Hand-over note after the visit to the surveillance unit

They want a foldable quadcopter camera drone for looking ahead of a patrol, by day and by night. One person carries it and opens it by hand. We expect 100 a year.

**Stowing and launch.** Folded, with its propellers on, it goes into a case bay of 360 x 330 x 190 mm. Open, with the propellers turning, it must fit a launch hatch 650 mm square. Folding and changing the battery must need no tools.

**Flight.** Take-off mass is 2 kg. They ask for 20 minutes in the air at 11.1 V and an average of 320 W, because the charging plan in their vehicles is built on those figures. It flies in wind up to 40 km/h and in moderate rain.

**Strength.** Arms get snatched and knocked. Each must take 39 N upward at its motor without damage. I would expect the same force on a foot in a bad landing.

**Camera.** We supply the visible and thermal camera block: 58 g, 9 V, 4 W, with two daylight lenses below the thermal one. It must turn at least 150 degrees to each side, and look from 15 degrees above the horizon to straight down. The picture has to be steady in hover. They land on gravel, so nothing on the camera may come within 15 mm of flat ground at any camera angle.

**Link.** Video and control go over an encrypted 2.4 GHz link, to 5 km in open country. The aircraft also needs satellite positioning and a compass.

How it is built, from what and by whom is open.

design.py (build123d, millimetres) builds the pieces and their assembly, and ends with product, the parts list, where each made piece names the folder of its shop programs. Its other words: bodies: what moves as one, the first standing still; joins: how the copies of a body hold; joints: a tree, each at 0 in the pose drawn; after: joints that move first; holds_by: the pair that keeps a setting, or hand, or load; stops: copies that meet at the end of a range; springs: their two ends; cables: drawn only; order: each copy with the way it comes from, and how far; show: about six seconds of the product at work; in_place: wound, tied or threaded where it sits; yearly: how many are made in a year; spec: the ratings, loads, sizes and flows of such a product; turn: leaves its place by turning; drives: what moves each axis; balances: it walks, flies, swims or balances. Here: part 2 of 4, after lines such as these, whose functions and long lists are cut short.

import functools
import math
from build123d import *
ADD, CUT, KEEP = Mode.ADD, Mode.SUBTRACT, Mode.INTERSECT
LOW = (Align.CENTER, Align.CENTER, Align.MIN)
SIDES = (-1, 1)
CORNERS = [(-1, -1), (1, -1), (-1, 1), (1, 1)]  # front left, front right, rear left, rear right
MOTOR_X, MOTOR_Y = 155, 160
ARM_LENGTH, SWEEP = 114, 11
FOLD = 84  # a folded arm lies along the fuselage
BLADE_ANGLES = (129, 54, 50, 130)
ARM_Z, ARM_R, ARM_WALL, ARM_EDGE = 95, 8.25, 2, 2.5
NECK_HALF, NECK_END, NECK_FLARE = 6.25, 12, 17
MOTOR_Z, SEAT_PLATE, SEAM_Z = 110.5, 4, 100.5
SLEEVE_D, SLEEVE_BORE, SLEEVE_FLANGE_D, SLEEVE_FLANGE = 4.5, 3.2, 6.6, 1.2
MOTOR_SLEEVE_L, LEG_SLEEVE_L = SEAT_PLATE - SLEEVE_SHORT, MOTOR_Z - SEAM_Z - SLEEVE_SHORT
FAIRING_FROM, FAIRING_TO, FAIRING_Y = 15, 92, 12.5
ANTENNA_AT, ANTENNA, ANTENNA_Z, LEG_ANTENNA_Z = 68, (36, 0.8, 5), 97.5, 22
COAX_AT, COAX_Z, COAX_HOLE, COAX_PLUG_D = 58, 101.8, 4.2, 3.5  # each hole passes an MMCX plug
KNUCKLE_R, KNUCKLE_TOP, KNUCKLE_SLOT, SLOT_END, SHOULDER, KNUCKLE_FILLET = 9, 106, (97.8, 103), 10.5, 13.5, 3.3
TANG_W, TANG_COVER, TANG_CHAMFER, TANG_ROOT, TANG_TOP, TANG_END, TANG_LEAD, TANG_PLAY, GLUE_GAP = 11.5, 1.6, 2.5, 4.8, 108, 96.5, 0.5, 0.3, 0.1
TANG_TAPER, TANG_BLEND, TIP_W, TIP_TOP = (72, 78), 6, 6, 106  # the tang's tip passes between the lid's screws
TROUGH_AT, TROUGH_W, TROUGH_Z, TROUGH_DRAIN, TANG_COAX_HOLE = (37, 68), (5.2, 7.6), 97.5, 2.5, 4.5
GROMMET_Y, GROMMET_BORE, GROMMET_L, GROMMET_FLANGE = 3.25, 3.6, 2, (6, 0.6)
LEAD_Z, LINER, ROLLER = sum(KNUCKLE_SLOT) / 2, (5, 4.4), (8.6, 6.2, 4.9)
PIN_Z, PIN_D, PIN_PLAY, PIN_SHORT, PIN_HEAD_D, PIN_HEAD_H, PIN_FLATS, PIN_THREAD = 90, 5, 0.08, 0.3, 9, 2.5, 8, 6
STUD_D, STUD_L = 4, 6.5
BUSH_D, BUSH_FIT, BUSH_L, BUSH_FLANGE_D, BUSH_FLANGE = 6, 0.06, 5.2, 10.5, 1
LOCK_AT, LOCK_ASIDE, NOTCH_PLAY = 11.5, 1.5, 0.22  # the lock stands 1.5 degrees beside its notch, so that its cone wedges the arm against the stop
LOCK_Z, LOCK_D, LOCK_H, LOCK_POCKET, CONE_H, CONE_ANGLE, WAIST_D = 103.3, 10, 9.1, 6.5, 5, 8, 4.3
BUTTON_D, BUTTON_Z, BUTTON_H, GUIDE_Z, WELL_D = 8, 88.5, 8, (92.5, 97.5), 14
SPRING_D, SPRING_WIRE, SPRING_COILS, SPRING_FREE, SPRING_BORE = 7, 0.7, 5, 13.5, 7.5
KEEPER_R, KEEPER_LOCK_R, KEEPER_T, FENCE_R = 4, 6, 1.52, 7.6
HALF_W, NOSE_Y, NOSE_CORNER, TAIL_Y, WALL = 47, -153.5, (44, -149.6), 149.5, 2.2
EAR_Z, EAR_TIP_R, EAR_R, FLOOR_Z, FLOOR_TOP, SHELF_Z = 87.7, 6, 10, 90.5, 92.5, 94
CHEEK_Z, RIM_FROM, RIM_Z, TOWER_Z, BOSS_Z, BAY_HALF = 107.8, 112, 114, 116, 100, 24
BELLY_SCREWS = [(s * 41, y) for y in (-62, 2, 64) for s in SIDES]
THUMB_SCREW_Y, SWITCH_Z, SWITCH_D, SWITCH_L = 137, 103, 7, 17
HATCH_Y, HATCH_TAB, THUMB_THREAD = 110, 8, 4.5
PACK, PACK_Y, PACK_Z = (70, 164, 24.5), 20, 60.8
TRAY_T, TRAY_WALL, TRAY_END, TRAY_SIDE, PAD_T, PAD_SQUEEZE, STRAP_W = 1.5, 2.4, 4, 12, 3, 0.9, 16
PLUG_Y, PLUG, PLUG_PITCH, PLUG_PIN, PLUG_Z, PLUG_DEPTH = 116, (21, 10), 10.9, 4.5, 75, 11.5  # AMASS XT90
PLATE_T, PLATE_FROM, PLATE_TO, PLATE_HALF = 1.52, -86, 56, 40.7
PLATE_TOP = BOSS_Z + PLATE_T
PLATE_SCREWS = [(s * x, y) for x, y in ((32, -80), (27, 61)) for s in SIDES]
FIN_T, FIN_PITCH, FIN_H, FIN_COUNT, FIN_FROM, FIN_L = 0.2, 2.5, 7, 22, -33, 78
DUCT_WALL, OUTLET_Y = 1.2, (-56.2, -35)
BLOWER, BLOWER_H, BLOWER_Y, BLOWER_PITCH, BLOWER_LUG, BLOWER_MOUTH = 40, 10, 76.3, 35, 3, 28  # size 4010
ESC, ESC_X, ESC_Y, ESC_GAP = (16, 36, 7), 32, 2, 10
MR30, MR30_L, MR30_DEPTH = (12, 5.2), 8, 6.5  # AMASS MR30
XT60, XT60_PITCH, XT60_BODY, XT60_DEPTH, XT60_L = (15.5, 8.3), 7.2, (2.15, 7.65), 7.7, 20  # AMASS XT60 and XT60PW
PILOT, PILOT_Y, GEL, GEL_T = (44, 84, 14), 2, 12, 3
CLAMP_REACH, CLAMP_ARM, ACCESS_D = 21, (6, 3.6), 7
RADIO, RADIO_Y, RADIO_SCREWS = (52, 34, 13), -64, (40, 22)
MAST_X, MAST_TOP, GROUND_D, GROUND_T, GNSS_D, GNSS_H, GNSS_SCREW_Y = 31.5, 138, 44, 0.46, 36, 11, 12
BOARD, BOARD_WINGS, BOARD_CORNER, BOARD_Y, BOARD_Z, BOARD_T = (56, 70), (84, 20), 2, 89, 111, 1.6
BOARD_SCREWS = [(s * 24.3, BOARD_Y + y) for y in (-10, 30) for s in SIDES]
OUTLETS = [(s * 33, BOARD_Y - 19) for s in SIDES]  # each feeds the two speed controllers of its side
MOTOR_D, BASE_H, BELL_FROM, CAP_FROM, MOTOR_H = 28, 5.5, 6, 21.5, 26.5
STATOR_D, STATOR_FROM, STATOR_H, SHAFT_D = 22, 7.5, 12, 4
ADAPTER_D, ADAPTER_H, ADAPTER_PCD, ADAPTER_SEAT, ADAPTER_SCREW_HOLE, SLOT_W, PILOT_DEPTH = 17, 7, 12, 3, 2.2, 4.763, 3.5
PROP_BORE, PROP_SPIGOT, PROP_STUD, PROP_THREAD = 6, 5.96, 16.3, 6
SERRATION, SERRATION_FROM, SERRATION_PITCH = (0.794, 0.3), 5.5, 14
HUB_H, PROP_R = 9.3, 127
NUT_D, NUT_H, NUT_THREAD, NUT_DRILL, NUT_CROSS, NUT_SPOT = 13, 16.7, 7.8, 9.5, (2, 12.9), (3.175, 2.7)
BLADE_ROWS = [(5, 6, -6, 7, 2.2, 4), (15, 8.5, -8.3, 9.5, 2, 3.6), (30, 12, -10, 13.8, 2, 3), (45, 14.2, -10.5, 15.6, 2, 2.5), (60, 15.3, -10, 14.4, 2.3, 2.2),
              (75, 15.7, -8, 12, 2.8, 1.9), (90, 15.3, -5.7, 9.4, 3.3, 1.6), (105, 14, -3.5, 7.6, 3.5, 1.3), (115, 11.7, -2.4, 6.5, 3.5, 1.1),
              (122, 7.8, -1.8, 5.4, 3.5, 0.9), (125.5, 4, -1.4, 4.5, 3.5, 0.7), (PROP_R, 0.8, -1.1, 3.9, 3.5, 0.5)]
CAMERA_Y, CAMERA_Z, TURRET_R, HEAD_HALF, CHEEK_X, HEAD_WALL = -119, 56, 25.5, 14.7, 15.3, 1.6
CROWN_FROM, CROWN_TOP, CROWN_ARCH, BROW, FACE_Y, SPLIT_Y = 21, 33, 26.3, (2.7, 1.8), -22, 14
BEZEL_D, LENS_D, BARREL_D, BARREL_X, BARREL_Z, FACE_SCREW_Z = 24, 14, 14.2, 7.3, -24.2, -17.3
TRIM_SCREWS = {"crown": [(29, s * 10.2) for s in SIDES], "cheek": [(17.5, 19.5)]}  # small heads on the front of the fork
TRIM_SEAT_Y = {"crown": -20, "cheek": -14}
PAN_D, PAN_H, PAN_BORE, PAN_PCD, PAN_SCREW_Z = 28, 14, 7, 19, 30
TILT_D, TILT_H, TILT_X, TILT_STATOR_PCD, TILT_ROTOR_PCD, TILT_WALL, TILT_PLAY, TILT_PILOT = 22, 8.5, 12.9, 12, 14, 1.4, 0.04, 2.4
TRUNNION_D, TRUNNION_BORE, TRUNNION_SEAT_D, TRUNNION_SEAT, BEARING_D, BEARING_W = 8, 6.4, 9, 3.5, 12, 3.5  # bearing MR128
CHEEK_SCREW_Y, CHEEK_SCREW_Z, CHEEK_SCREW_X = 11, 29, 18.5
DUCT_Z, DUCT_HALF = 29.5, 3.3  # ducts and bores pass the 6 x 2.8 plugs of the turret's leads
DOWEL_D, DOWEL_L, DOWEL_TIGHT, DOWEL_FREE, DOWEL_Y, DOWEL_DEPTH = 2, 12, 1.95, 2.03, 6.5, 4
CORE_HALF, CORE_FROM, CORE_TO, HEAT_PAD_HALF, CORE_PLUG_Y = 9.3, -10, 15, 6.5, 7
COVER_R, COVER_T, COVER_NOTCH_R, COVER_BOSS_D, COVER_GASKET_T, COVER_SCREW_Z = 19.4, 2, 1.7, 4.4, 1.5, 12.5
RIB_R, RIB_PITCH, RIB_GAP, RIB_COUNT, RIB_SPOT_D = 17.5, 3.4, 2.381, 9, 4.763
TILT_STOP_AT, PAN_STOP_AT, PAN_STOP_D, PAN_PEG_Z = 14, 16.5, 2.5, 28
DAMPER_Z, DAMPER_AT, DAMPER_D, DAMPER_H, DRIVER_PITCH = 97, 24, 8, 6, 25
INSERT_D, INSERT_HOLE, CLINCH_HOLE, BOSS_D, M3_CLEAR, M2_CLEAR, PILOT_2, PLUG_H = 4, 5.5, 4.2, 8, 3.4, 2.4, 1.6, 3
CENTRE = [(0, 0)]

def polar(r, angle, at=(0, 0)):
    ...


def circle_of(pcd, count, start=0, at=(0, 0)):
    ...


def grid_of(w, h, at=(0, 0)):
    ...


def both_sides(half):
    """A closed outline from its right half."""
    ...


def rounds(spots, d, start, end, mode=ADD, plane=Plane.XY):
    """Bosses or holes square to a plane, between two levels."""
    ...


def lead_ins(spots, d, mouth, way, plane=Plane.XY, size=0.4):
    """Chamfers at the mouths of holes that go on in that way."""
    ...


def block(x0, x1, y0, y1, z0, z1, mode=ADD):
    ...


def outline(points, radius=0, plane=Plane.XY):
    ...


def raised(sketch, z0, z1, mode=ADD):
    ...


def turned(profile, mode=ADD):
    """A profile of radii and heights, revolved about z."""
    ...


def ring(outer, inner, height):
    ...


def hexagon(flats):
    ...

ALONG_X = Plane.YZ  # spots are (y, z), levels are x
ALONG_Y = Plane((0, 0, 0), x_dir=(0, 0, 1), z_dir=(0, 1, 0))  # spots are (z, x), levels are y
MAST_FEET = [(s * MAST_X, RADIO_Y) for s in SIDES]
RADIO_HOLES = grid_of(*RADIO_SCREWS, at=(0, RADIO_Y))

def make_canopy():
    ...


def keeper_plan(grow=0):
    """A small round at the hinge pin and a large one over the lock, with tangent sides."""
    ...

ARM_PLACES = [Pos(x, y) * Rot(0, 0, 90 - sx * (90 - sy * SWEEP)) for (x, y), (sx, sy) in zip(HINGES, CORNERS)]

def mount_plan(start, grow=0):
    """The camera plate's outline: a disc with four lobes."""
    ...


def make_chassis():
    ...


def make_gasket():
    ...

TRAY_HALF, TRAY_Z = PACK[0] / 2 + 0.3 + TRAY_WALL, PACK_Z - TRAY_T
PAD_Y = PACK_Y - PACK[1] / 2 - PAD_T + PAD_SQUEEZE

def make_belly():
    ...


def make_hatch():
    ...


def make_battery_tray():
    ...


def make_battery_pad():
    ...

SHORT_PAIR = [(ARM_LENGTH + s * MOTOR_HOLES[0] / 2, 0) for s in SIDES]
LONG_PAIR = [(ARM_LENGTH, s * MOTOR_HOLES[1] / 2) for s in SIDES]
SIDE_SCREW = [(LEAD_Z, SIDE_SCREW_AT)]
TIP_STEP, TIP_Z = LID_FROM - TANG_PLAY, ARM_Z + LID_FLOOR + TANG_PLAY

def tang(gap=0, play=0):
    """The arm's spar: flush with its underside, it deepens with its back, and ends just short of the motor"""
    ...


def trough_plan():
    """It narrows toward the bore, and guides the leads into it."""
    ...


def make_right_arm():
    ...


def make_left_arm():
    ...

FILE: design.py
def sleeve_profile(length):
    r, flange = SLEEVE_D / 2, SLEEVE_FLANGE_D / 2
    return [(flange, -SLEEVE_FLANGE), (flange, 0), (r, 0), (r, length - 0.2), (r - 0.2, length)]


def sleeve(length):
    """It takes a motor screw's clamping force past the plastic"""
    with BuildPart() as part:
        turned([(SLEEVE_BORE / 2, -SLEEVE_FLANGE), *sleeve_profile(length), (SLEEVE_BORE / 2, length)])
    return part.part


@functools.cache
def make_motor_sleeve():
    return sleeve(MOTOR_SLEEVE_L)


@functools.cache
def make_leg_sleeve():
    return sleeve(LEG_SLEEVE_L)


# ---------------------------------------------------------------- hinges and locks

PIN_L, PIN_R = TOWER_Z - PIN_Z - PIN_SHORT, (PIN_D - PIN_PLAY) / 2  # a little short, so that its screw draws the keeper down
PIN_DRILL = PIN_THREAD + 2
PIN_PROFILE = [(PIN_HEAD_D / 2 - 0.3, -PIN_HEAD_H), (PIN_HEAD_D / 2, 0.3 - PIN_HEAD_H), (PIN_HEAD_D / 2, 0), (PIN_R, 0), (PIN_R, PIN_L - 0.4), (PIN_R - 0.4, PIN_L)]


def tapped(d, tap_drill, mouth, depth, drilled, way):
    """A tapped hole on the z axis, with its drill's point."""
    turned([(0, mouth), (d / 2, mouth), (d / 2, mouth + way * depth), (tap_drill / 2, mouth + way * depth), (tap_drill / 2, mouth + way * drilled), (0, mouth + way * (drilled + 0.3 * tap_drill))], CUT)


@functools.cache
def make_front_hinge_pin():
    with BuildPart() as pin:
        turned([(0, -PIN_HEAD_H), *PIN_PROFILE, (0, PIN_L)])
        raised(hexagon(PIN_FLATS), -PIN_HEAD_H, PIN_L, KEEP)
        tapped(3, 2.5, PIN_L, PIN_THREAD, PIN_DRILL, -1)
    return pin.part


STUD_RELIEF = (3, 1.3)


@functools.cache
def make_rear_hinge_pin():
    tip, (relief_d, relief_w) = -PIN_HEAD_H - STUD_L, STUD_RELIEF
    with BuildPart() as pin:
        add(make_front_hinge_pin())
        turned([(0, tip), (STUD_D / 2 - 0.5, tip), (STUD_D / 2, tip + 0.5), (STUD_D / 2, -PIN_HEAD_H - relief_w), (relief_d / 2, -PIN_HEAD_H - relief_w), (relief_d / 2, -PIN_HEAD_H), (0, -PIN_HEAD_H)])
    return pin.part


BUSH_R = (BUSH_D + BUSH_FIT) / 2
BUSH_PROFILE = [(BUSH_FLANGE_D / 2, -BUSH_FLANGE), (BUSH_FLANGE_D / 2, 0), (BUSH_R, 0), (BUSH_R, BUSH_L - 0.3), (BUSH_R - 0.3, BUSH_L)]


@functools.cache
def make_hinge_bush():
    with BuildPart() as bush:
        turned([(PIN_D / 2, -BUSH_FLANGE), *BUSH_PROFILE, (PIN_D / 2, BUSH_L)])
    return bush.part


@functools.cache
def make_lead_roller():
    """It turns on the ends of both bushes, and bends the leads to three diameters when the arm folds."""
    return ring(*ROLLER)


LOCK_R, BUTTON_R, LOCK_TRAVEL = (LOCK_D - PIN_PLAY) / 2, (BUTTON_D - PIN_PLAY) / 2, TOWER_Z - LOCK_Z - LOCK_H
BUTTON_FROM, WAIST_FROM = BUTTON_Z - LOCK_Z, BUTTON_Z + BUTTON_H - LOCK_Z
NOTCH_ANGLES = [180 + k * (FOLD + 2 * LOCK_ASIDE) for k in (-1, 0, 1)]  # an arm folds one way at the front, the other at the rear


def cone_r(height):
    """The radius of the lock's cone, so high above its tip."""
    return LOCK_R - (CONE_H - height) * math.tan(math.radians(CONE_ANGLE))


def notch_r(z):
    return cone_r(z - LOCK_Z) + NOTCH_PLAY


LOCK_PROFILE = [(LOCK_R - 0.3, LOCK_H), (LOCK_R, LOCK_H - 0.3), (LOCK_R, CONE_H), (cone_r(0), 0), (BUTTON_R, 0), (BUTTON_R, BUTTON_FROM + 0.4), (BUTTON_R - 0.4, BUTTON_FROM)]


def knuckle_plan(radius):
    """A round lug on the straight neck."""
    with BuildSketch() as plan:
        Circle(radius)
        Rectangle(SHOULDER, 2 * NECK_HALF, align=(Align.MIN, Align.CENTER))
        if radius > NECK_HALF:
            fillet([v for v in plan.vertices() if 0 < v.X < radius], KNUCKLE_FILLET)
    return plan.sketch


@functools.cache
def make_knuckle():
    """The root of an arm: two lugs, the upper with tapered notches for the lock, and a hollow tang that stiffens the whole arm."""
    low, high = KNUCKLE_SLOT
    with BuildPart() as knuckle:
        add(tang())
        block(TIP_STEP, TANG_END, -TIP_W, TIP_W, ARM_Z, TIP_Z, CUT)  # the seat's lid closes under the tip
        raised(knuckle_plan(NECK_HALF), ARM_Z, high)
        raised(knuckle_plan(KNUCKLE_R), high, KNUCKLE_TOP)
        block(-KNUCKLE_R, SLOT_END, -KNUCKLE_R, KNUCKLE_R, low, high, CUT)
        with Locations(*[(*polar(LOCK_AT, angle), high) for angle in NOTCH_ANGLES]):
            Cone(notch_r(high), notch_r(KNUCKLE_TOP), KNUCKLE_TOP - high, align=LOW, mode=CUT)
        rounds(CENTRE, BUSH_D, ARM_Z, KNUCKLE_TOP, CUT)
        lead_ins(CENTRE, BUSH_D, ARM_Z, 1, size=0.3)
        lead_ins(CENTRE, BUSH_D, KNUCKLE_TOP, -1, size=0.3)
        # the leads' bore and their drained trough, and the cross hole for an antenna's lead
        rounds([(0, LEAD_Z)], LINER[0], SLOT_END, TROUGH_AT[0], CUT, ALONG_X)
        raised(trough_plan(), TROUGH_Z, TANG_TOP, CUT)
        rounds([(TROUGH_AT[1], 0)], TROUGH_DRAIN, ARM_Z, TROUGH_Z, CUT)
        rounds([(COAX_Z, COAX_AT)], TANG_COAX_HOLE, -TANG_W, TANG_W, CUT, ALONG_Y)
        rounds(SIDE_SCREW, 2, 0, TANG_W, CUT, ALONG_Y)
    return knuckle.part


@functools.cache
def make_lock_pin():
    """Guided at its collar and at its button. The spring drives its cone into a notch until all play is gone, and follows up wear;
    a push on the button lifts the cone clear, and the lug turns past the waist."""
    with BuildPart() as pin:
        turned([(0, LOCK_H), *LOCK_PROFILE, (0, BUTTON_FROM)])
        turned([(WAIST_D / 2, WAIST_FROM), (LOCK_D, WAIST_FROM), (LOCK_D, 0), (WAIST_D / 2, 0)], CUT)
        rounds(CENTRE, SPRING_BORE, LOCK_H - LOCK_POCKET, LOCK_H, CUT)
    return pin.part


SPRING_Z = LOCK_Z + LOCK_H - LOCK_POCKET


@functools.cache
def make_lock_spring():
    return ring(SPRING_D, SPRING_D - 2 * SPRING_WIRE, TOWER_Z - SPRING_Z)


@functools.cache
def make_keeper():
    with BuildPart() as keeper:
        extrude(keeper_plan(), KEEPER_T)
        rounds(CENTRE, 3.2, 0, KEEPER_T, CUT)
    return keeper.part


# ---------------------------------------------------------------- motors and propellers

BASE_HOLES = [(x - ARM_LENGTH, y) for x, y in SHORT_PAIR + LONG_PAIR]
ADAPTER_HOLES = circle_of(ADAPTER_PCD, 3, 60)
MOTOR_BEARING_Z = (0.5, 15.5)


@functools.cache
def make_motor_base():
    with BuildPart() as base:
        turned([(3.75, 4.5), (4.5, 4.5), (4.5, 0), (MOTOR_D / 2 - 0.6, 0), (MOTOR_D / 2, 0.6), (MOTOR_D / 2, BASE_H), (5.5, BASE_H), (5.5, 19.5), (4.5, 19.5), (4.5, 15.5), (3.75, 15.5)])
        rounds(BASE_HOLES, 3, 0, BASE_H, CUT)
        rounds(circle_of(19, 4, 45), 5.5, 0, BASE_H, CUT)
    return base.part


@functools.cache
def make_motor_stator():  # twelve wound teeth
    with BuildPart() as stator:
        with BuildSketch(Plane.XY.offset(STATOR_FROM)):
            Circle(STATOR_D / 2)
            with PolarLocations(9.5, 12, 15):
                Rectangle(5, 0.9, mode=CUT)
        extrude(amount=STATOR_H)
        with Locations((0, 0, STATOR_FROM + STATOR_H / 2)), PolarLocations(8.4, 12):
            Box(3, 2.6, STATOR_H + 2.6)
        rounds(CENTRE, 11, 0, MOTOR_H, CUT)
    return stator.part


@functools.cache
def make_motor_bearing():  # 684
    with BuildPart() as bearing:
        rounds(CENTRE, 9, 0, 4)
        rounds(CENTRE, SHAFT_D, 0, 4, CUT)
    return bearing.part


@functools.cache
def make_motor_ring():  # the steel flux ring and its fourteen magnets
    with BuildPart() as ring:
        rounds(CENTRE, MOTOR_D, BELL_FROM, CAP_FROM)
        rounds(CENTRE, MOTOR_D - 2, BELL_FROM, CAP_FROM, CUT)
        with Locations((0, 0, STATOR_FROM)), PolarLocations(12.25, 14):
            Box(2, 4, STATOR_H, align=LOW)
    return ring.part


@functools.cache
def make_motor_bell():  # the vented cap, the shaft and its clip
    with BuildPart() as bell:
        turned([(0, -1), (2, -1), (2, -0.2), (3, -0.2), (3, 0.4), (2, 0.4), (2, 19.6), (3, 19.6), (3, CAP_FROM), (ADAPTER_D / 2, CAP_FROM), (ADAPTER_D / 2 + 1, CAP_FROM + 2), (MOTOR_D / 2 - 1.5, CAP_FROM + 2),
                (MOTOR_D / 2 - 1.5, CAP_FROM), (MOTOR_D / 2, CAP_FROM), (MOTOR_D / 2, MOTOR_H - 0.6), (MOTOR_D / 2 - 0.6, MOTOR_H), (2, MOTOR_H), (2, MOTOR_H + 3), (0, MOTOR_H + 3)])
        with BuildSketch(Plane.XY.offset(CAP_FROM)):
            for k in range(6):
                SlotArc(Edge.make_circle(10.9, start_angle=60 * k + 17, end_angle=60 * k + 43), 3.8)
        extrude(amount=MOTOR_H - CAP_FROM, mode=CUT)
        rounds(ADAPTER_HOLES, 2, CAP_FROM, MOTOR_H, CUT)
    return bell.part


ADAPTER_TOP = ADAPTER_H + PROP_STUD
ADAPTER_RELIEF = (4.6, 1.6, ADAPTER_H + HUB_H - 2)  # diameter, width and start of the thread's relief
SERRATIONS = [land + k * SERRATION_PITCH for land in (0, 120, 240) for k in range(-2, 3)]


@functools.cache
def make_propeller_adapter():
    relief_d, relief_w, relief_z = ADAPTER_RELIEF
    r = PROP_THREAD / 2
    with BuildPart() as adapter:
        turned([(0, 0), (ADAPTER_D / 2 - 0.3, 0), (ADAPTER_D / 2, 0.3), (ADAPTER_D / 2, ADAPTER_H - 0.3), (ADAPTER_D / 2 - 0.3, ADAPTER_H),
                (PROP_SPIGOT / 2, ADAPTER_H), (PROP_SPIGOT / 2, relief_z), (relief_d / 2, relief_z),
                (relief_d / 2, relief_z + relief_w), (r, relief_z + relief_w), (r, ADAPTER_TOP - 0.7), (r - 0.7, ADAPTER_TOP), (0, ADAPTER_TOP)])
        turned([(0, 0), (SHAFT_D / 2, 0), (SHAFT_D / 2, PILOT_DEPTH + 0.6), (0, PILOT_DEPTH + 1.8)], CUT)  # pilots on the motor's shaft
        with BuildSketch(Plane.XY.offset(ADAPTER_SEAT)):
            with PolarLocations(ADAPTER_PCD / 2 + 3, 3, 60):
                SlotCenterToCenter(6, SLOT_W)
        extrude(amount=ADAPTER_H - ADAPTER_SEAT, mode=CUT)
        rounds(ADAPTER_HOLES, ADAPTER_SCREW_HOLE, 0, ADAPTER_SEAT, CUT)
        with BuildSketch(Plane.XY.offset(ADAPTER_H)):  # the serrated seat bites a plain hub; a slack hub slips, and winds its nut tight
            with Locations(*[Rot(0, 0, angle) * Pos(SERRATION_FROM + 2, 0) for angle in SERRATIONS]):
                SlotCenterToCenter(4, SERRATION[0])
        extrude(amount=-SERRATION[1], mode=CUT)
    return adapter.part


def propeller(hand):
    """Two blades of 10 x 6 inch; hand 1 turns counterclockwise, seen from above."""
    sections = []
    for r, lead, trail, lead_z, trail_z, thick in BLADE_ROWS:
        nose, tail = Vector(hand * lead, lead_z), Vector(hand * trail, trail_z)
        up = Vector(-(nose - tail).Y, (nose - tail).X).normalized() * hand * thick
        with BuildSketch(Plane.YZ.offset(r)) as section:
            with BuildLine():
                Spline(tail, *[tail + (nose - tail) * u + up * h for u, h in ((0.3, 0.48), (0.65, 0.7), (0.9, 0.48))], nose)
                Spline(nose, *[tail + (nose - tail) * u - up * h for u, h in ((0.9, 0.27), (0.65, 0.28), (0.3, 0.15))], tail)
            make_face()
        sections.append(section.sketch)
    with BuildPart() as blade:
        loft(sections)
    with BuildPart() as part:
        rounds(CENTRE, ADAPTER_D, 0, HUB_H)
        with PolarLocations(0, 2):
            add(blade.part)
        rounds(CENTRE, PROP_BORE, 0, HUB_H, CUT)
    return part.part


@functools.cache
def make_ccw_propeller():
    return propeller(1)


@functools.cache
def make_cw_propeller():
    return propeller(-1)


NUT_TIP_R, NUT_BAND = 2.6, 1.5
NUT_RISE = NUT_H - NUT_TIP_R - NUT_BAND
NUT_FLANK_R = (NUT_RISE ** 2 + (NUT_D / 2) ** 2 - NUT_TIP_R ** 2) / (NUT_D - 2 * NUT_TIP_R)  # the flank is tangent to band and tip
NUT_FLANK_CENTRE = (NUT_D / 2 - NUT_FLANK_R, NUT_BAND)
NUT_FLANK_END = polar(NUT_FLANK_R, math.degrees(math.atan2(NUT_RISE, -NUT_FLANK_CENTRE[0])), NUT_FLANK_CENTRE)


@functools.cache
def make_spinner_nut():
    with BuildPart() as nut:
        with BuildSketch(Plane.XZ):
            with BuildLine():
                Polyline((0, NUT_H), (0, 0), (NUT_D / 2, 0), (NUT_D / 2, NUT_BAND))
                RadiusArc((NUT_D / 2, NUT_BAND), NUT_FLANK_END, -NUT_FLANK_R)
                RadiusArc(NUT_FLANK_END, (0, NUT_H), -NUT_TIP_R)
            make_face()
        revolve(axis=Axis.Z)
        tapped(PROP_THREAD, 5, 0, NUT_THREAD, NUT_DRILL, 1)
        rounds([(0, NUT_CROSS[1])], NUT_CROSS[0], -NUT_D, NUT_D, CUT, ALONG_X)  # for a tommy bar
        for s in SIDES:
            rounds([(0, NUT_CROSS[1])], NUT_SPOT[0], s * NUT_SPOT[1], s * NUT_D, CUT, ALONG_X)
    return nut.part


# ---------------------------------------------------------------- camera turret

PAN_ROTOR_HOLES, PAN_STATOR_HOLES = circle_of(PAN_PCD, 4, 45), circle_of(PAN_PCD, 4)
TILT_STATOR_HOLES, TILT_ROTOR_HOLES = circle_of(TILT_STATOR_PCD, 3, 270), circle_of(TILT_ROTOR_PCD, 3, 270)
CHEEK_SCREWS, CHEEK_DOWELS = [[(s * y, CHEEK_SCREW_Z) for s in SIDES] for y in (CHEEK_SCREW_Y, DOWEL_Y)]
BARRELS = [(BARREL_Z, s * BARREL_X) for s in SIDES]
BLOCK_SCREWS, COVER_SCREWS = [(0, s * 2 * RIB_PITCH) for s in SIDES], grid_of(2 * COVER_SCREW_Z, 6 * RIB_PITCH)
RIB_GAPS = [(k + 1 - RIB_COUNT / 2) * RIB_PITCH for k in range(RIB_COUNT - 1)]
PAN_PEG, PAN_STOP = [(0, -PAN_STOP_AT)], [(0, PAN_STOP_AT)]  # both on the damped side; they meet at 172 degrees each way
DRIVER_HOLES = grid_of(DRIVER_PITCH, DRIVER_PITCH)
DRIVER_PORTS = {"video": (-8, 11.5), "power": (0, 11.5), "pilot": (8, 11.5), "pan": (11, 0), "tilt": (0, -11.5), "camera": (-11, 0)}
TILT_BASE_X, BEARING_SEAT = TILT_X + TILT_H, BEARING_D - 0.03  # the bearing is also shut in between its shoulder and the trunnion's step


def trim_seats(name):
    rounds(TRIM_SCREWS[name], 3.4, -30, TRIM_SEAT_Y[name], CUT, ALONG_Y)
    rounds(TRIM_SCREWS[name], 1.3, -30, TRIM_SEAT_Y[name] + 5.6, CUT, ALONG_Y)


@functools.cache
def make_camera_crown():
    with BuildPart() as crown:
        rounds(CENTRE, 2 * (CROWN_ARCH + BROW[0]), -30, 30, ADD, ALONG_Y)  # the brow over the head
        rounds(CENTRE, 2 * TURRET_R, CROWN_FROM, CROWN_TOP, KEEP)
        rounds(CENTRE, 2 * (TURRET_R - BROW[1]), CROWN_FROM, CROWN_TOP)
        block(-CHEEK_X, CHEEK_X, -30, 30, CROWN_FROM, CROWN_TOP, KEEP)
        rounds(CENTRE, 2 * CROWN_ARCH, -30, 30, CUT, ALONG_Y)
        trim_seats("crown")
        # the pan peg's hole, the cable duct, and holes for screws and dowels
        rounds(PAN_PEG, DOWEL_TIGHT, PAN_PEG_Z, CROWN_TOP, CUT)
        block(-CHEEK_X, CHEEK_X, -DUCT_HALF, DUCT_HALF, DUCT_Z - 1.8, DUCT_Z + 1.8, CUT)
        rounds(CENTRE, PAN_BORE + 2, DUCT_Z - 1.8, CROWN_TOP, CUT)
        rounds(PAN_ROTOR_HOLES, 2.2, 0, CROWN_TOP, CUT)
        rounds(PAN_ROTOR_HOLES, 4.2, 0, PAN_SCREW_Z, CUT)
        for s in SIDES:
            rounds(CHEEK_SCREWS, PILOT_2, s * CHEEK_X, s * (CHEEK_X - 6.5), CUT, ALONG_X)
            rounds(CHEEK_DOWELS, DOWEL_FREE, s * CHEEK_X, s * (CHEEK_X - DOWEL_DEPTH - 0.5), CUT, ALONG_X)
    return crown.part


def cheek(side):
    """The outside of a cheek, its cable duct, and its seats for screws and dowels."""
    with BuildPart() as part:
        with BuildSketch(Plane.XZ):
            with BuildLine():
                Polyline((0, -TURRET_R), (0, CROWN_TOP), (TURRET_R, CROWN_TOP), (TURRET_R, 0))
                RadiusArc((TURRET_R, 0), (0, -TURRET_R), TURRET_R)
            make_face()
        revolve(axis=Axis.Z)
        block(side * CHEEK_X, side * 30, -30, 30, -30, 40, KEEP)
        block(side * (CHEEK_X + 1.3), side * 23.3, -DUCT_HALF, DUCT_HALF, 8, DUCT_Z + 1.8, CUT)
        block(side * CHEEK_X, side * 20, -DUCT_HALF, DUCT_HALF, DUCT_Z - 6, DUCT_Z + 1.8, CUT)
        rounds(CHEEK_SCREWS, 2.3, side * CHEEK_X, side * 30, CUT, ALONG_X)
        rounds(CHEEK_SCREWS, 4.2, side * CHEEK_SCREW_X, side * 30, CUT, ALONG_X)
        rounds(CHEEK_DOWELS, DOWEL_TIGHT, side * CHEEK_X, side * 30, CUT, ALONG_X)
    return part.part


@functools.cache
def make_motor_cheek():
    with BuildPart() as part:
        add(cheek(1))
        trim_seats("cheek")
        # room for the tilt motor, and the pilot for its base
        rounds(CENTRE, TILT_D + 1, CHEEK_X, TILT_BASE_X - TILT_PILOT, CUT, ALONG_X)
        rounds(CENTRE, TILT_D + TILT_PLAY, CHEEK_X, TILT_BASE_X, CUT, ALONG_X)
        rounds(TILT_STATOR_HOLES, 1.9, TILT_BASE_X, 30, CUT, ALONG_X)
        rounds(TILT_STATOR_HOLES, 3.4, TILT_BASE_X + TILT_WALL, 30, CUT, ALONG_X)
    return part.part


@functools.cache
def make_idle_cheek():
    with BuildPart() as part:
        add(cheek(-1))
        # bearing seat, the cable's way from it and the track of the tilt stop
        rounds(CENTRE, BEARING_SEAT, -CHEEK_X, -CHEEK_X - BEARING_W, CUT, ALONG_X)
        lead_ins(CENTRE, BEARING_SEAT, -CHEEK_X, -1, ALONG_X, 0.3)
        rounds(CENTRE, BEARING_D - 1.4, -CHEEK_X, -23.3, CUT, ALONG_X)
        block(-CHEEK_X - BEARING_W - 1, -23.3, -DUCT_HALF, DUCT_HALF, 0, 9, CUT)
        with BuildSketch(Plane.YZ.offset(-CHEEK_X)):
            SlotArc(Edge.make_circle(TILT_STOP_AT, start_angle=220 - 23, end_angle=220 + 93), 3.4)
        extrude(amount=-2.2, mode=CUT)
    return part.part


CHIN_HALF = BARREL_X + BARREL_D / 2


def cover_plan():
    """The back of the head: round above, straight at the sides, and round both barrels below. Its x is the head's z."""
    r, top = BARREL_D / 2, math.sqrt(COVER_R ** 2 - CHIN_HALF ** 2)
    lean = math.degrees(math.asin(BARREL_X / (r + COVER_NOTCH_R)))
    joints = [polar(r, 180 + s * lean, barrel) for s, barrel in zip(SIDES, BARRELS)]
    with BuildSketch() as plan:
        with BuildLine():
            ThreePointArc((top, -CHIN_HALF), (COVER_R, 0), (top, CHIN_HALF))
            for s, joint in zip(SIDES, joints):
                Line((top, s * CHIN_HALF), (BARREL_Z, s * CHIN_HALF))
                ThreePointArc((BARREL_Z, s * CHIN_HALF), (BARREL_Z - r, s * BARREL_X), joint)
            RadiusArc(*joints, -COVER_NOTCH_R)
        make_face()
    return plan.sketch


@functools.cache
def make_camera_head():
    """The camera's ball, flat at both sides, at its face and at its back, with two lens barrels under its chin."""
    back = SPLIT_Y - HEAD_WALL
    with BuildSketch(ALONG_Y.offset(FACE_Y + 2)) as chin:
        with Locations(*BARRELS):
            Circle(BARREL_D / 2)
        with Locations((BARREL_Z, 0)):
            Rectangle(15, 2 * CHIN_HALF, align=(Align.MIN, Align.CENTER))
    with BuildPart() as head:
        Sphere(TURRET_R, rotation=(0, 90, 0))
        block(-HEAD_HALF, HEAD_HALF, FACE_Y, SPLIT_Y, -30, 30, KEEP)
        extrude(chin.sketch, SPLIT_Y - FACE_Y - 2, dir=(0, 1, 0))
        rounds(BARRELS, BARREL_D, FACE_Y + 1, FACE_Y + 2, ADD, ALONG_Y)
        with BuildPart(mode=CUT):  # the hollow, and the opening through which the sensor block slides in
            Sphere(TURRET_R - HEAD_WALL, rotation=(0, 90, 0))
            block(HEAD_WALL - HEAD_HALF, HEAD_HALF - HEAD_WALL, FACE_Y + 4, back, -30, 30, KEEP)
            rounds(BARRELS, BARREL_D - 3, FACE_Y + 2.5, SPLIT_Y, ADD, ALONG_Y)
            block(-BARREL_X - 0.4, BARREL_X + 0.4, FACE_Y + 4, SPLIT_Y, BARREL_Z + 1.5, 15)
            block(-CORE_HALF - 0.4, CORE_HALF + 0.4, 0, SPLIT_Y, -CORE_HALF - 0.4, CORE_HALF + 0.4)
        rounds(CENTRE, BEZEL_D + 0.6, FACE_Y, FACE_Y + 2.2, CUT, ALONG_Y)
        rounds(CENTRE, 18.4, FACE_Y, FACE_Y + 6, CUT, ALONG_Y)
        rounds(BARRELS, 9.6, FACE_Y, FACE_Y + 6, CUT, ALONG_Y)
        rounds([(FACE_SCREW_Z, 0)], 2, FACE_Y, FACE_Y + 6, CUT, ALONG_Y)
        rounds([(FACE_SCREW_Z, 0)], 3.6, FACE_Y - 1, FACE_Y + 2.4, CUT, ALONG_Y)
        # four bosses on which the cover seats
        rounds(COVER_SCREWS, COVER_BOSS_D, CORE_TO - 7.5, CORE_TO, ADD, ALONG_Y)
        rounds(COVER_SCREWS, PILOT_2, CORE_TO - 7.5, CORE_TO, CUT, ALONG_Y)
        # the tilt motor's pilot and the trunnion's seat, which are cut in line, holes for the screwdriver and the tilt stop
        rounds(CENTRE, TILT_D + 4, TILT_X - TILT_WALL, HEAD_HALF - 1, ADD, ALONG_X)
        rounds(CENTRE, TILT_D + TILT_PLAY, TILT_X, 30, CUT, ALONG_X)
        rounds(CENTRE, TRUNNION_SEAT_D + 0.6, 0, 30, CUT, ALONG_X)
        rounds(TILT_ROTOR_HOLES, 1.9, 0, 30, CUT, ALONG_X)
        rounds(CENTRE, 20, 1 - HEAD_HALF, TRUNNION_SEAT - HEAD_HALF, ADD, ALONG_X)
        rounds(CENTRE, TRUNNION_SEAT_D, -30, 0, CUT, ALONG_X)
        lead_ins(CENTRE, TRUNNION_SEAT_D, -HEAD_HALF, 1, ALONG_X, 0.3)
        rounds(TILT_ROTOR_HOLES, 2.4, -30, 0, CUT, ALONG_X)
        rounds([polar(TILT_STOP_AT, 220)], 2.6, -HEAD_HALF, -CHEEK_X - 1.7, ADD, ALONG_X)
    return head.part


@functools.cache
def make_camera_cover():
    """The sensor block's heat sink and mount, whose ribs complete the ball"""
    with BuildPart() as cover:
        with Locations((0, 0, -CORE_TO)):
            Sphere(TURRET_R, rotation=(0, 90, 0))
        rounds(CENTRE, 2 * RIB_R, COVER_T, TURRET_R, KEEP)
        block(-30, 30, -CHIN_HALF, CHIN_HALF, 0, 30, KEEP)
        for y in RIB_GAPS:
            block(-30, 30, y - RIB_GAP / 2, y + RIB_GAP / 2, 0, 30, CUT)
        extrude(cover_plan(), COVER_T, dir=(0, 0, 1))
        rounds(BLOCK_SCREWS + COVER_SCREWS, RIB_SPOT_D, COVER_T, 30, CUT)
        rounds(BLOCK_SCREWS + COVER_SCREWS, 2.2, 0, COVER_T, CUT)
    return cover.part


@functools.cache
def make_cover_gasket():
    with BuildPart() as gasket:
        extrude(cover_plan(), COVER_GASKET_T, dir=(0, 0, 1))
        block(-HEAT_PAD_HALF - 0.3, HEAT_PAD_HALF + 0.3, -CORE_HALF - 0.3, CORE_HALF + 0.3, 0, COVER_GASKET_T, CUT)
        rounds(COVER_SCREWS, COVER_BOSS_D, 0, COVER_GASKET_T, CUT)
    return gasket.part


TRUNNION_R, JOURNAL_R = (TRUNNION_SEAT_D + 0.08) / 2, (TRUNNION_D - 0.03) / 2  # the seat is knurled; the journal slides into its bearing

TRUNNION_END, TRUNNION_STEP, TRUNNION_MOUTH = CHEEK_X - HEAD_HALF + BEARING_W, (CHEEK_X - HEAD_HALF) / 2, 0.25
TRUNNION_PROFILE = [(TRUNNION_R - 0.3, -TRUNNION_SEAT), (TRUNNION_R, 0.3 - TRUNNION_SEAT), (TRUNNION_R, TRUNNION_STEP), (JOURNAL_R, TRUNNION_STEP), (JOURNAL_R, TRUNNION_END - 0.3), (JOURNAL_R - 0.3, TRUNNION_END)]


@functools.cache
def make_trunnion():
    with BuildPart() as trunnion:
        turned([(TRUNNION_BORE / 2, -TRUNNION_SEAT), *TRUNNION_PROFILE, (TRUNNION_BORE / 2, TRUNNION_END)])
        for mouth, way in ((-TRUNNION_SEAT, 1), (TRUNNION_END, -1)):  # so that the camera's lead meets no sharp edge
            lead_ins(CENTRE, TRUNNION_BORE, mouth, way, size=TRUNNION_MOUTH)
    return trunnion.part


@functools.cache
def make_sensor_block():  # the thermal core with two daylight cameras under it
    with BuildPart() as core:
        block(-CORE_HALF, CORE_HALF, CORE_FROM, SPLIT_Y - 0.5, -CORE_HALF, CORE_HALF)
        block(-CORE_HALF, CORE_HALF, CORE_FROM, CORE_TO, -HEAT_PAD_HALF, HEAT_PAD_HALF)
        block(-CORE_HALF, 3 - CORE_HALF, -3, 3, -2, CORE_HALF, CUT)  # its lead runs up this channel to the plug on top
        block(-3, 3, CORE_PLUG_Y - 1.4, CORE_PLUG_Y + 1.4, CORE_HALF, CORE_HALF + PLUG_H)
        rounds(CENTRE, 18, FACE_Y + 2.2, CORE_FROM, ADD, ALONG_Y)
        block(-BARREL_X, BARREL_X, -4, 2, BARREL_Z + 2, -CORE_HALF)
        rounds(BARRELS, 10.6, FACE_Y + 4, 2, ADD, ALONG_Y)
        rounds(BARRELS, 9.3, FACE_Y + 2, FACE_Y + 4, ADD, ALONG_Y)
        block(-2.2, 2.2, FACE_Y + 4, -4, FACE_SCREW_Z - 2.5, -8)
        rounds([(FACE_SCREW_Z, 0)], 1.6, FACE_Y + 4, FACE_Y + 8, CUT, ALONG_Y)
        rounds(BLOCK_SCREWS, 2, CORE_TO - 4.5, CORE_TO, CUT, ALONG_Y)
    return core.part


def lens(d, height):
    with BuildPart() as part:
        with BuildSketch(Plane.XZ):
            with BuildLine():
                Polyline((0, height), (0, 0), (d / 2, 0), (d / 2, 0.3))
                RadiusArc((d / 2, 0.3), (0, height), -((d / 2) ** 2 + (height - 0.3) ** 2) / (2 * (height - 0.3)))
            make_face()
        revolve(axis=Axis.Z)
    return part.part


BEZEL_H, BEZEL_EDGE, BEZEL_FLARE = 2.7, 0.5, 1.3


@functools.cache
def make_lens_ring():
    with BuildPart() as bezel:
        turned([(LENS_D / 2, 0), (BEZEL_D / 2, 0), (BEZEL_D / 2, BEZEL_H - BEZEL_EDGE), (BEZEL_D / 2 - BEZEL_EDGE, BEZEL_H), (LENS_D / 2 + BEZEL_FLARE, BEZEL_H), (LENS_D / 2, BEZEL_H - BEZEL_FLARE)])
    return bezel.part


def gimbal_rotor(d, height, bore, top, holes, thread):
    """The cup of a gimbal motor, with its magnets and hollow shaft; it stands on its driving face."""
    with BuildPart() as rotor:
        turned([(bore / 2, 0), (d / 2, 0), (d / 2, height - top - 0.3), (d / 2 - 2.2, height - top - 0.3), (d / 2 - 2.2, top), (bore / 2 + 0.8, top), (bore / 2 + 0.8, height - 0.5), (bore / 2, height - 0.5)])
        rounds(holes, thread, 0, top, CUT)
    return rotor.part


def gimbal_stator(d, height, bore, top, holes, thread):
    """Its base, with the wound core, bearings and encoder."""
    with BuildPart() as stator:
        turned([(bore / 2 + 0.85, top + 0.3), (d / 2 - 2.4, top + 0.3), (d / 2 - 2.4, height - top), (d / 2, height - top), (d / 2, height), (bore / 2 + 0.85, height)])
        rounds(holes, thread, height - top - 1, height, CUT)
    return stator.part


@functools.cache
def make_camera_plate():
    with BuildPart() as plate:
        extrude(mount_plan(45), PLATE_T)
        rounds(circle_of(2 * DAMPER_AT, 4, 45), M3_CLEAR, 0, PLATE_T, CUT)
        rounds(PAN_STOP, PAN_STOP_D, 0, PLATE_T, CUT)
        rounds(PAN_STATOR_HOLES + DRIVER_HOLES, M2_CLEAR, 0, PLATE_T, CUT)
        rounds(CENTRE, PAN_BORE + 2, 0, PLATE_T, CUT)
    return plate.part


@functools.cache
def make_cable_grommet():
    with BuildPart() as grommet:
        r = PAN_BORE / 2
        turned([(r, 0), (r + 1.15, 0), (r + 1.15, PLATE_T), (r + 2.2, PLATE_T), (r + 2.2, PLATE_T + 1), (r + 0.5, PLATE_T + 1), (r, PLATE_T + 0.5)])
    return grommet.part


@functools.cache
def make_coax_grommet():
    with BuildPart() as grommet:
        bore, shank, rim, under = GROMMET_BORE / 2, TANG_COAX_HOLE / 2 + 0.05, GROMMET_FLANGE[0] / 2, -GROMMET_FLANGE[1]
        turned([(bore, under), (rim, under), (rim, 0), (shank, 0), (shank, GROMMET_L), (bore, GROMMET_L)])
    return grommet.part


@functools.cache
def make_damper():
    with BuildPart() as damper:
        r = DAMPER_D / 2
        turned([(0, -4), (1.5, -4), (1.5, 0), (r, 0), (r, 1), (r - 0.8, DAMPER_H / 2), (r, DAMPER_H - 1), (r, DAMPER_H), (1.5, DAMPER_H), (1.5, DAMPER_H - 4.2), (0, DAMPER_H - 4.2)])
    return damper.part


@functools.cache
def make_gimbal_controller():
    with BuildPart() as unit:
        rounds(DRIVER_HOLES, 4, 0, 6)
        with BuildSketch(Plane.XY.offset(6)):
            RectangleRounded(30, 30, 4)
            Circle(PAN_BORE / 2 + 1, mode=CUT)
        extrude(amount=1.6)
        for x, y in DRIVER_PORTS.values():
            block(x - 3.5, x + 3.5, y - 3, y + 3, 7.6, 11.6)
        rounds(DRIVER_HOLES, 2, 0, 5.5, CUT)
    return unit.part


# ---------------------------------------------------------------- avionics

CLAMP_NUTS = [(s * ESC_X, ESC_Y) for s in SIDES]
GNSS_HOLES = [(0, s * GNSS_SCREW_Y) for s in SIDES]
PLATE_HOLES = PLATE_SCREWS + MAST_FEET + RADIO_HOLES


@functools.cache
def make_cooling_plate():
    """It carries the radio and the speed controllers, and roofs the duct."""
    front, back, wing, (ear_x, ear_y) = OUTLET_Y[0] - DUCT_WALL, OUTLET_Y[1] + DUCT_WALL, HALF_W - WALL - 0.5, PLATE_SCREWS[-1]
    half = [(36.5, PLATE_FROM), (PLATE_HALF, -74), (PLATE_HALF, front), (wing, front), (wing, back), (PLATE_HALF, back), (PLATE_HALF, PLATE_TO), (ear_x + 5, ear_y + 5), (ear_x - 5, ear_y + 5), (ear_x - 5, PLATE_TO)]
    with BuildPart() as plate:
        raised(outline(both_sides(half)), 0, PLATE_T)
        rounds(PLATE_HOLES, M3_CLEAR, 0, PLATE_T, CUT)
        rounds(CLAMP_NUTS, CLINCH_HOLE, 0, PLATE_T, CUT)
        rounds(BELLY_SCREWS[:4], ACCESS_D, 0, PLATE_T, CUT)  # notches over the belly's screws
    return plate.part


@functools.cache
def make_cooling_fins():
    with BuildPart() as fins:
        with BuildSketch(Plane.XZ):
            with Locations(*[(k * FIN_PITCH, FIN_H / 2) for k in range(FIN_COUNT)]):
                Rectangle(FIN_T, FIN_H)
            with Locations(*[((k + 0.5) * FIN_PITCH, FIN_T / 2 if k % 2 else FIN_H - FIN_T / 2) for k in range(FIN_COUNT - 1)]):
                Rectangle(FIN_PITCH, FIN_T)
        extrude(amount=-FIN_L)
    return fins.part


@functools.cache
def make_blower():
    """It draws air from above and blows it forward; its wheel is drawn with the case"""
    corners = grid_of(BLOWER_PITCH, BLOWER_PITCH)
    with BuildPart() as blower:
        with BuildSketch():
            RectangleRounded(BLOWER, BLOWER, 2)
        extrude(amount=BLOWER_H)
        rounds(CENTRE, BLOWER - 3, 1, BLOWER_H - 1, CUT)
        rounds(CENTRE, 26, 1, BLOWER_H, CUT)
        block(-BLOWER_MOUTH / 2, BLOWER_MOUTH / 2, -BLOWER, 0, 1, BOSS_Z - FLOOR_TOP, CUT)
        rounds(CENTRE, 16, 1, BLOWER_H - 3)
        with Locations((0, 0, 1)), PolarLocations(14, 13):
            Box(5, 0.6, BLOWER_H - 3, align=LOW)
        with Locations(*[(x * 1.1, y * 1.1) for x, y in corners]):
            Box(8.7, 8.7, BLOWER_H - BLOWER_LUG, align=LOW, mode=CUT)
        rounds(corners, 2.2, 0, BLOWER_H, CUT)
    return blower.part


def keyed(size, inset=0, plane=Plane.XY):
    """The outline of an AMASS plug, which two cut corners key; on an XT60 or XT90 they lie at the minus pole."""
    w, d, cut = size[0] / 2 - inset, size[1] / 2 - inset, 0.3 * (size[1] - inset)
    return outline([(w, d), (cut - w, d), (-w, d - cut), (-w, cut - d), (cut - w, -d), (w, -d)], plane=plane)


def across_y(y, z):
    return Plane((0, y, z), x_dir=(1, 0, 0), z_dir=(0, 1, 0))


@functools.cache
def make_speed_controller():
    w, length, h = ESC
    with BuildPart() as esc:
        with BuildSketch():
            RectangleRounded(w, length, 1.5)
        extrude(amount=h)
        for s in SIDES:
            block(s * 3.2, s * w, -length / 2, 7 - length / 2, h - 3, h, CUT)
        extrude(keyed(MR30, 0.72, across_y(length / 2, h / 2)), MR30_DEPTH + 0.2, dir=(0, -1, 0), mode=CUT)
    return esc.part


@functools.cache
def make_motor_plug():
    with BuildPart() as plug:
        extrude(keyed(MR30, 0, across_y(0, 0)), MR30_L, dir=(0, 1, 0))
        extrude(keyed(MR30, 0.7, across_y(0, 0)), MR30_DEPTH, dir=(0, -1, 0))
    return plug.part


CLAMP_UNDER = ESC[2] + GEL_T - PAD_SQUEEZE
CLAMP_H = CLAMP_UNDER + CLAMP_ARM[1]


@functools.cache
def make_controller_clamp():
    """Its boss is screwed down on the plate; its tips press two speed controllers down through foam pads."""
    with BuildPart() as clamp:
        with BuildSketch(Plane.XY.offset(CLAMP_UNDER)):
            Rectangle(CLAMP_ARM[0], 2 * CLAMP_REACH)
            with GridLocations(0, 2 * CLAMP_REACH, 1, 2):
                RectangleRounded(GEL, GEL, 1)
        extrude(amount=CLAMP_ARM[1])
        rounds(CENTRE, BOSS_D, 0, CLAMP_H)
        rounds(CENTRE, M3_CLEAR, 0, CLAMP_H, CUT)
    return clamp.part


@functools.cache
def make_damping_pad():
    with BuildPart() as pad:
        with BuildSketch():
            RectangleRounded(GEL, GEL, 1)
        extrude(amount=GEL_T)
    return pad.part


PILOT_PORTS = {"power": (0, 36), "switch": (12, 36), "blower": (-12, 36), "gnss": (0, -36), "radio": (-13, -36), "gimbal": (13, -36),
               **{k: (sx * 15, sy * 13) for k, (sx, sy) in enumerate(CORNERS)}}
RADIO_PORTS = {"power": (-6, 11), "pilot": (-16, 11), "video": (0, -11)}
ANTENNA_PORTS = {"front": (-20, -11), "rear": (-21, 2), 0: (-11, -11), 1: (11, -11)}  # two in the fairings, and one in each front leg


def plugs(spots, z):
    """Latching sockets with their keyed plugs in them."""
    with Locations(*[(x, y, z) for x, y in spots]):
        Box(7.5, 4.2, PLUG_H, align=LOW)
    with Locations(*[(x, y + 2.4, z) for x, y in spots]):
        Box(3, 1, PLUG_H, align=LOW)


def case(size, edge):
    with BuildPart() as part:
        with BuildSketch():
            RectangleRounded(size[0], size[1], edge)
        extrude(amount=size[2])
        chamfer(part.edges().group_by(Axis.Z)[-1], 0.8)
    return part.part


@functools.cache
def make_autopilot():
    with BuildPart() as unit:
        add(case(PILOT, 5))
        plugs(PILOT_PORTS.values(), PILOT[2])
    return unit.part


@functools.cache
def make_radio():
    with BuildPart() as unit:
        add(case(RADIO, 2))
        plugs(RADIO_PORTS.values(), RADIO[2])
        rounds(ANTENNA_PORTS.values(), COAX_PLUG_D, RADIO[2], RADIO[2] + PLUG_H)
        rounds(grid_of(*RADIO_SCREWS), 3, 0, 6, CUT)
    return unit.part


MAST_H = MAST_TOP - PLATE_TOP


@functools.cache
def make_receiver_mast():
    with BuildPart() as mast:
        for s in SIDES:
            leg = [(MAST_X - 4, 0), (MAST_X + 4, 0), (MAST_X + 4, 9), (MAST_X + 0.5, 18), (19, MAST_H - 1), (15, MAST_H - 1), (MAST_X - 4, 18)]
            extrude(outline([(s * x, z) for x, z in leg], plane=Plane.XZ), 4, both=True)
        rounds(CENTRE, GNSS_D + 3, MAST_H - 2.5, MAST_H)
        rounds([(s * MAST_X, 0) for s in SIDES], INSERT_D, 0, INSERT_HOLE, CUT)
        rounds(GNSS_HOLES, M2_CLEAR, 0, MAST_H, CUT)
        rounds(CENTRE, 10, 0, MAST_H, CUT)
    return mast.part


@functools.cache
def make_ground_plane():
    with BuildPart() as disc:
        add(ring(GROUND_D, 10, GROUND_T))
        rounds(GNSS_HOLES, M2_CLEAR, 0, GROUND_T, CUT)
    return disc.part


@functools.cache
def make_satellite_receiver():
    with BuildPart() as unit:
        rounds(CENTRE, GNSS_D, 0, GNSS_H)
        fillet(unit.edges().sort_by(Axis.Z)[-1], 4)
        block(-3.75, 3.75, -2.1, 2.1, -PLUG_H, 0)
        rounds(GNSS_HOLES, 2, 0, 4.5, CUT)
    return unit.part


def board_plan():
    """A wing on each side of its front end carries an outlet."""
    (w, length), (span, wing) = BOARD, BOARD_WINGS
    return outline(both_sides([(span / 2, -length / 2), (span / 2, wing - length / 2), (w / 2, wing - length / 2), (w / 2, length / 2)]), BOARD_CORNER)


XT60_PINS, XT60_TABS = [(s * XT60_PITCH / 2, 0) for s in SIDES], [(s * 6.75, -6) for s in SIDES]


@functools.cache
def make_power_board():
    outlet_pins = [(x + dx, y) for x, y in OUTLETS for dx, _ in XT60_PINS]
    with BuildPart() as board:
        raised(board_plan(), 0, BOARD_T)
        for spots, d in ((BOARD_SCREWS, 3.2), (outlet_pins, 2.7), ([(s * PLUG_PITCH / 2, PLUG_Y) for s in SIDES], PLUG_PIN + 0.2)):
            rounds([(x, y - BOARD_Y) for x, y in spots], d, 0, BOARD_T, CUT)
        with BuildSketch():
            with Locations(*[(x, y - BOARD_Y) for x, y in OUTLETS]), Locations(*XT60_TABS):
                SlotOverall(1.7, 0.6, rotation=90)
        extrude(amount=BOARD_T, mode=CUT)
    return board.part


@functools.cache
def make_supply_socket():
    (near, far), axis = XT60_BODY, XT60[1] / 2
    with BuildPart() as socket:
        block(-XT60[0] / 2, XT60[0] / 2, -far, -near, 0, XT60[1])
        extrude(keyed(XT60, 0.9, across_y(-far, axis)), XT60_DEPTH, dir=(0, -1, 0))
        rounds(XT60_PINS, 2.5, -BOARD_T - 1, axis + 1.5)
        rounds([(axis, x) for x, _ in XT60_PINS], 2.2, -near, 0, ADD, ALONG_Y)
        for x, y in XT60_TABS:
            block(x - 0.15, x + 0.15, y - 0.6, y + 0.6, -BOARD_T - 1, 0)
    return socket.part


@functools.cache
def make_supply_plug():
    mouth = across_y(-XT60_BODY[1], XT60[1] / 2)
    with BuildPart() as plug:
        extrude(keyed(XT60, 0, mouth), XT60_L, dir=(0, -1, 0))
        extrude(keyed(XT60, 0.92, mouth), XT60_DEPTH + 0.2, dir=(0, -1, 0), mode=CUT)
    return plug.part


@functools.cache
def make_battery_socket():
    with BuildPart() as socket:
        raised(keyed(PLUG), 0, BOARD_Z - FLOOR_Z)
        raised(keyed(PLUG, 1.2), 0, PLUG_DEPTH + 0.2, CUT)
        rounds([(s * PLUG_PITCH / 2, 0) for s in SIDES], PLUG_PIN, 1, BOARD_Z - FLOOR_Z + BOARD_T + 1.5)
    return socket.part


@functools.cache
def make_battery_plug():
    body = FLOOR_Z - PLUG_Z
    with BuildPart() as plug:
        raised(keyed(PLUG), 0, body)
        raised(keyed(PLUG, 1.3), body, body + PLUG_DEPTH)
        rounds([(s * PLUG_PITCH / 2, 0) for s in SIDES], PLUG_PIN - 0.04, body, body + PLUG_DEPTH, CUT)  # sprung contacts grip the pins
    return plug.part


@functools.cache
def make_battery():
    with BuildPart() as pack:
        Box(*PACK, align=LOW)
        fillet(pack.edges().filter_by(Axis.Y), 2)
    return pack.part


@functools.cache
def make_battery_strap():
    with BuildPart() as strap:
        with BuildSketch(Plane.XZ):
            RectangleRounded(PACK[0] + 2, PACK[2] + TRAY_T + 2, 1.4)
            RectangleRounded(PACK[0], PACK[2] + TRAY_T, 0.1, mode=CUT)
            with Locations((0, (PACK[2] + TRAY_T) / 2 + 2)):  # its ends overlap in the middle, on top of the pack
                Rectangle(40, 2)
        extrude(amount=STRAP_W / 2, both=True)
    return strap.part


@functools.cache
def make_arming_button():
    with BuildPart() as switch:
        turned([(0, -12), (4.75, -12), (4.75, -WALL), (SWITCH_D / 2, -WALL), (SWITCH_D / 2, 3), (2, 3), (2, 4.4), (1.6, 4.8), (0, 4.8)])
        block(-3, 3, -0.3, 0.3, -SWITCH_L, -12)
    return switch.part


@functools.cache
def make_button_nut():
    with BuildPart() as nut:
        raised(outline(circle_of(11.5, 6)), 0, 2)
        rounds(CENTRE, SWITCH_D, 0, 2, CUT)
    return nut.part


# ---------------------------------------------------------------- fasteners

@functools.cache
def screw(kind, d, length):
    """Socket cap (ISO 4762), button head (ISO 7380) or thread-forming pan head."""
    head_d, head_h, key = {("cap", 1.6): (3, 1.6, 1.5), ("cap", 2): (3.8, 2, 1.5), ("cap", 2.5): (4.5, 2.5, 2), ("cap", 3): (5.5, 3, 2.5), ("button", 3): (5.7, 1.65, 2),
                           ("pan", 1.6): (3, 1.33, 1.1), ("pan", 2): (3.8, 1.66, 1.4)}[kind, d]
    r = head_d / 2
    crown = {"button": [(r, 0.25), (r - 0.25, 0.66), (r - 0.9, 1.25), (1.3, head_h)], "pan": [(r, 0.55 * head_h), (r - 0.2, 0.8 * head_h), (r - 0.6, head_h)]}.get(kind, [(r, head_h * 0.9), (r - head_h * 0.1, head_h)])
    tip = [(0.2, -length), (d / 2, 0.8 * d - length)] if kind == "pan" else [(0.38 * d, -length), (d / 2, 0.12 * d - length)]
    with BuildPart() as part:
        turned([(0, -length), *tip, (d / 2, 0), (r, 0), *crown, (0, head_h)])
        raised(hexagon(key), 0.45 * head_h, head_h, CUT)
    return part.part


THUMB_L = HATCH_TAB + 4


@functools.cache
def make_thumb_screw():
    """Its shank is thinner than the root of its thread."""
    with BuildPart() as part:
        turned([(0, -THUMB_L), (1.1, -THUMB_L), (1.5, 0.4 - THUMB_L), (1.5, THUMB_THREAD - THUMB_L), (1.1, THUMB_THREAD - THUMB_L), (1.1, 0), (3, 0), (3, 2), (6, 2), (6, 5.6), (5.6, 6), (0, 6)])
    return part.part


@functools.cache
def insert(d, length):
    with BuildPart() as part:
        rounds(CENTRE, d + 1, -length, 0)
        rounds(CENTRE, d, -length, 0, CUT)
    return part.part


@functools.cache
def make_clinch_nut():
    with BuildPart() as nut:
        turned([(1.5, -0.9), (2.1, -0.9), (2.1, 0), (3.15, 0), (3.15, 1.5), (1.5, 1.5)])
    return nut.part


@functools.cache
def make_dowel():
    with BuildPart() as pin:
        rounds(CENTRE, DOWEL_D, 0, DOWEL_L)
        chamfer(pin.edges().filter_by(GeomType.CIRCLE), 0.2)
    return pin.part


# ---------------------------------------------------------------- assembly

FLIP, TO_X, TO_Y = Rot(180, 0, 0), ALONG_X.location, ALONG_Y.location
MOTOR_PLACES = [place * Pos(ARM_LENGTH, 0, MOTOR_Z) for place in ARM_PLACES]
ROTOR_PLACES = [Pos(sx * MOTOR_X, sy * MOTOR_Y, MOTOR_Z) * Rot(0, 0, angle) for (sx, sy), angle in zip(CORNERS, BLADE_ANGLES)]
LEFT_PLACES, CCW_PLACES, CW_PLACES = ARM_PLACES[::2], ROTOR_PLACES[::3], ROTOR_PLACES[1:3]
COAX_GROMMETS = [(0, -1), (0, 1), (2, 1)]  # the arm, and the wall of its tang's trough that an antenna's lead passes
TURRET = Pos(0, CAMERA_Y, CAMERA_Z)
ESC_PLACES = [Pos(sx * ESC_X, ESC_Y + sy * (ESC_GAP + ESC[1]) / 2, PLATE_TOP) * Rot(0, 0, 90 - 90 * sy) for sx, sy in CORNERS]
FAIRING_ANTENNA = Pos(ANTENNA_AT, FAIRING_Y - 1.4 - ANTENNA[1] / 2, ANTENNA_Z + ANTENNA[2] / 2)
LEG_ANTENNA = Pos(ARM_LENGTH, 0, LEG_ANTENNA_Z + ANTENNA[0] / 2) * Rot(0, 90, 0)
PILOT_Z, PROP_Z = PLATE_TOP + GEL_T, MOTOR_H + ADAPTER_H


def down(spots, z):
    return [Pos(x, y, z) for x, y in spots]


def up(spots, z):
    return [Pos(x, y, z) * FLIP for x, y in spots]


if __name__ == "__main__":
    m3_insert, m3x5, m3x6, m3x8, m2x6, m16x4 = insert(3, 4), screw("button", 3, 5), screw("button", 3, 6), screw("cap", 3, 8), screw("cap", 2, 6), screw("cap", 1.6, 4)
    pan_motor, tilt_motor = (PAN_D, PAN_H, PAN_BORE, 3.6), (TILT_D, TILT_H, 3, 2.8)
    daylight_lens, antenna, wave_washer, liner = lens(7, 1.2), Box(*ANTENNA), ring(10, 5.3, CHEEK_Z - KNUCKLE_TOP - BUSH_FLANGE + 0.04), ring(LINER[0] + 0.05, LINER[1], TROUGH_AT[0] - SLOT_END + 1)
    assembly = Compound(children=[
        Location() * make_chassis(),  # Chassis-1
        Location() * make_canopy(),  # Canopy-1
        Pos(0, 0, RIM_Z) * make_gasket(),  # Canopy gasket-1
        Location() * make_belly(),  # Belly-1
        Location() * make_hatch(),  # Battery hatch-1
        Location() * make_battery_tray(),  # Battery tray-1
        Pos(0, PAD_Y, PACK_Z + TRAY_SIDE / 2) * Rot(-90, 0, 0) * make_battery_pad(),  # Battery pad-1
        Pos(0, PACK_Y, PACK_Z) * make_battery(),  # Battery-1
        Pos(0, PACK_Y, TRAY_Z + (PACK[2] + TRAY_T) / 2) * make_battery_strap(),  # Battery strap-1
        Pos(0, PLUG_Y, PLUG_Z) * make_battery_plug(),  # Battery plug-1
        Pos(0, PLUG_Y, FLOOR_Z) * make_battery_socket(),  # Battery socket-1
        Pos(0, THUMB_SCREW_Y, FLOOR_Z - HATCH_TAB) * FLIP * make_thumb_screw(),  # Thumb screw-1
        Pos(0, THUMB_SCREW_Y, FLOOR_Z - HATCH_TAB) * FLIP * insert(3, 3),  # Hatch insert-1
        *[p * make_left_arm() for p in LEFT_PLACES],  # Left arm
        *[p * make_right_arm() for p in ARM_PLACES[1::2]],  # Right arm
        *[p * make_knuckle() for p in ARM_PLACES],  # Knuckle
        *[p * TO_X * Pos(0, LEAD_Z, SLOT_END - 0.5) * liner for p in ARM_PLACES],  # Lead liner
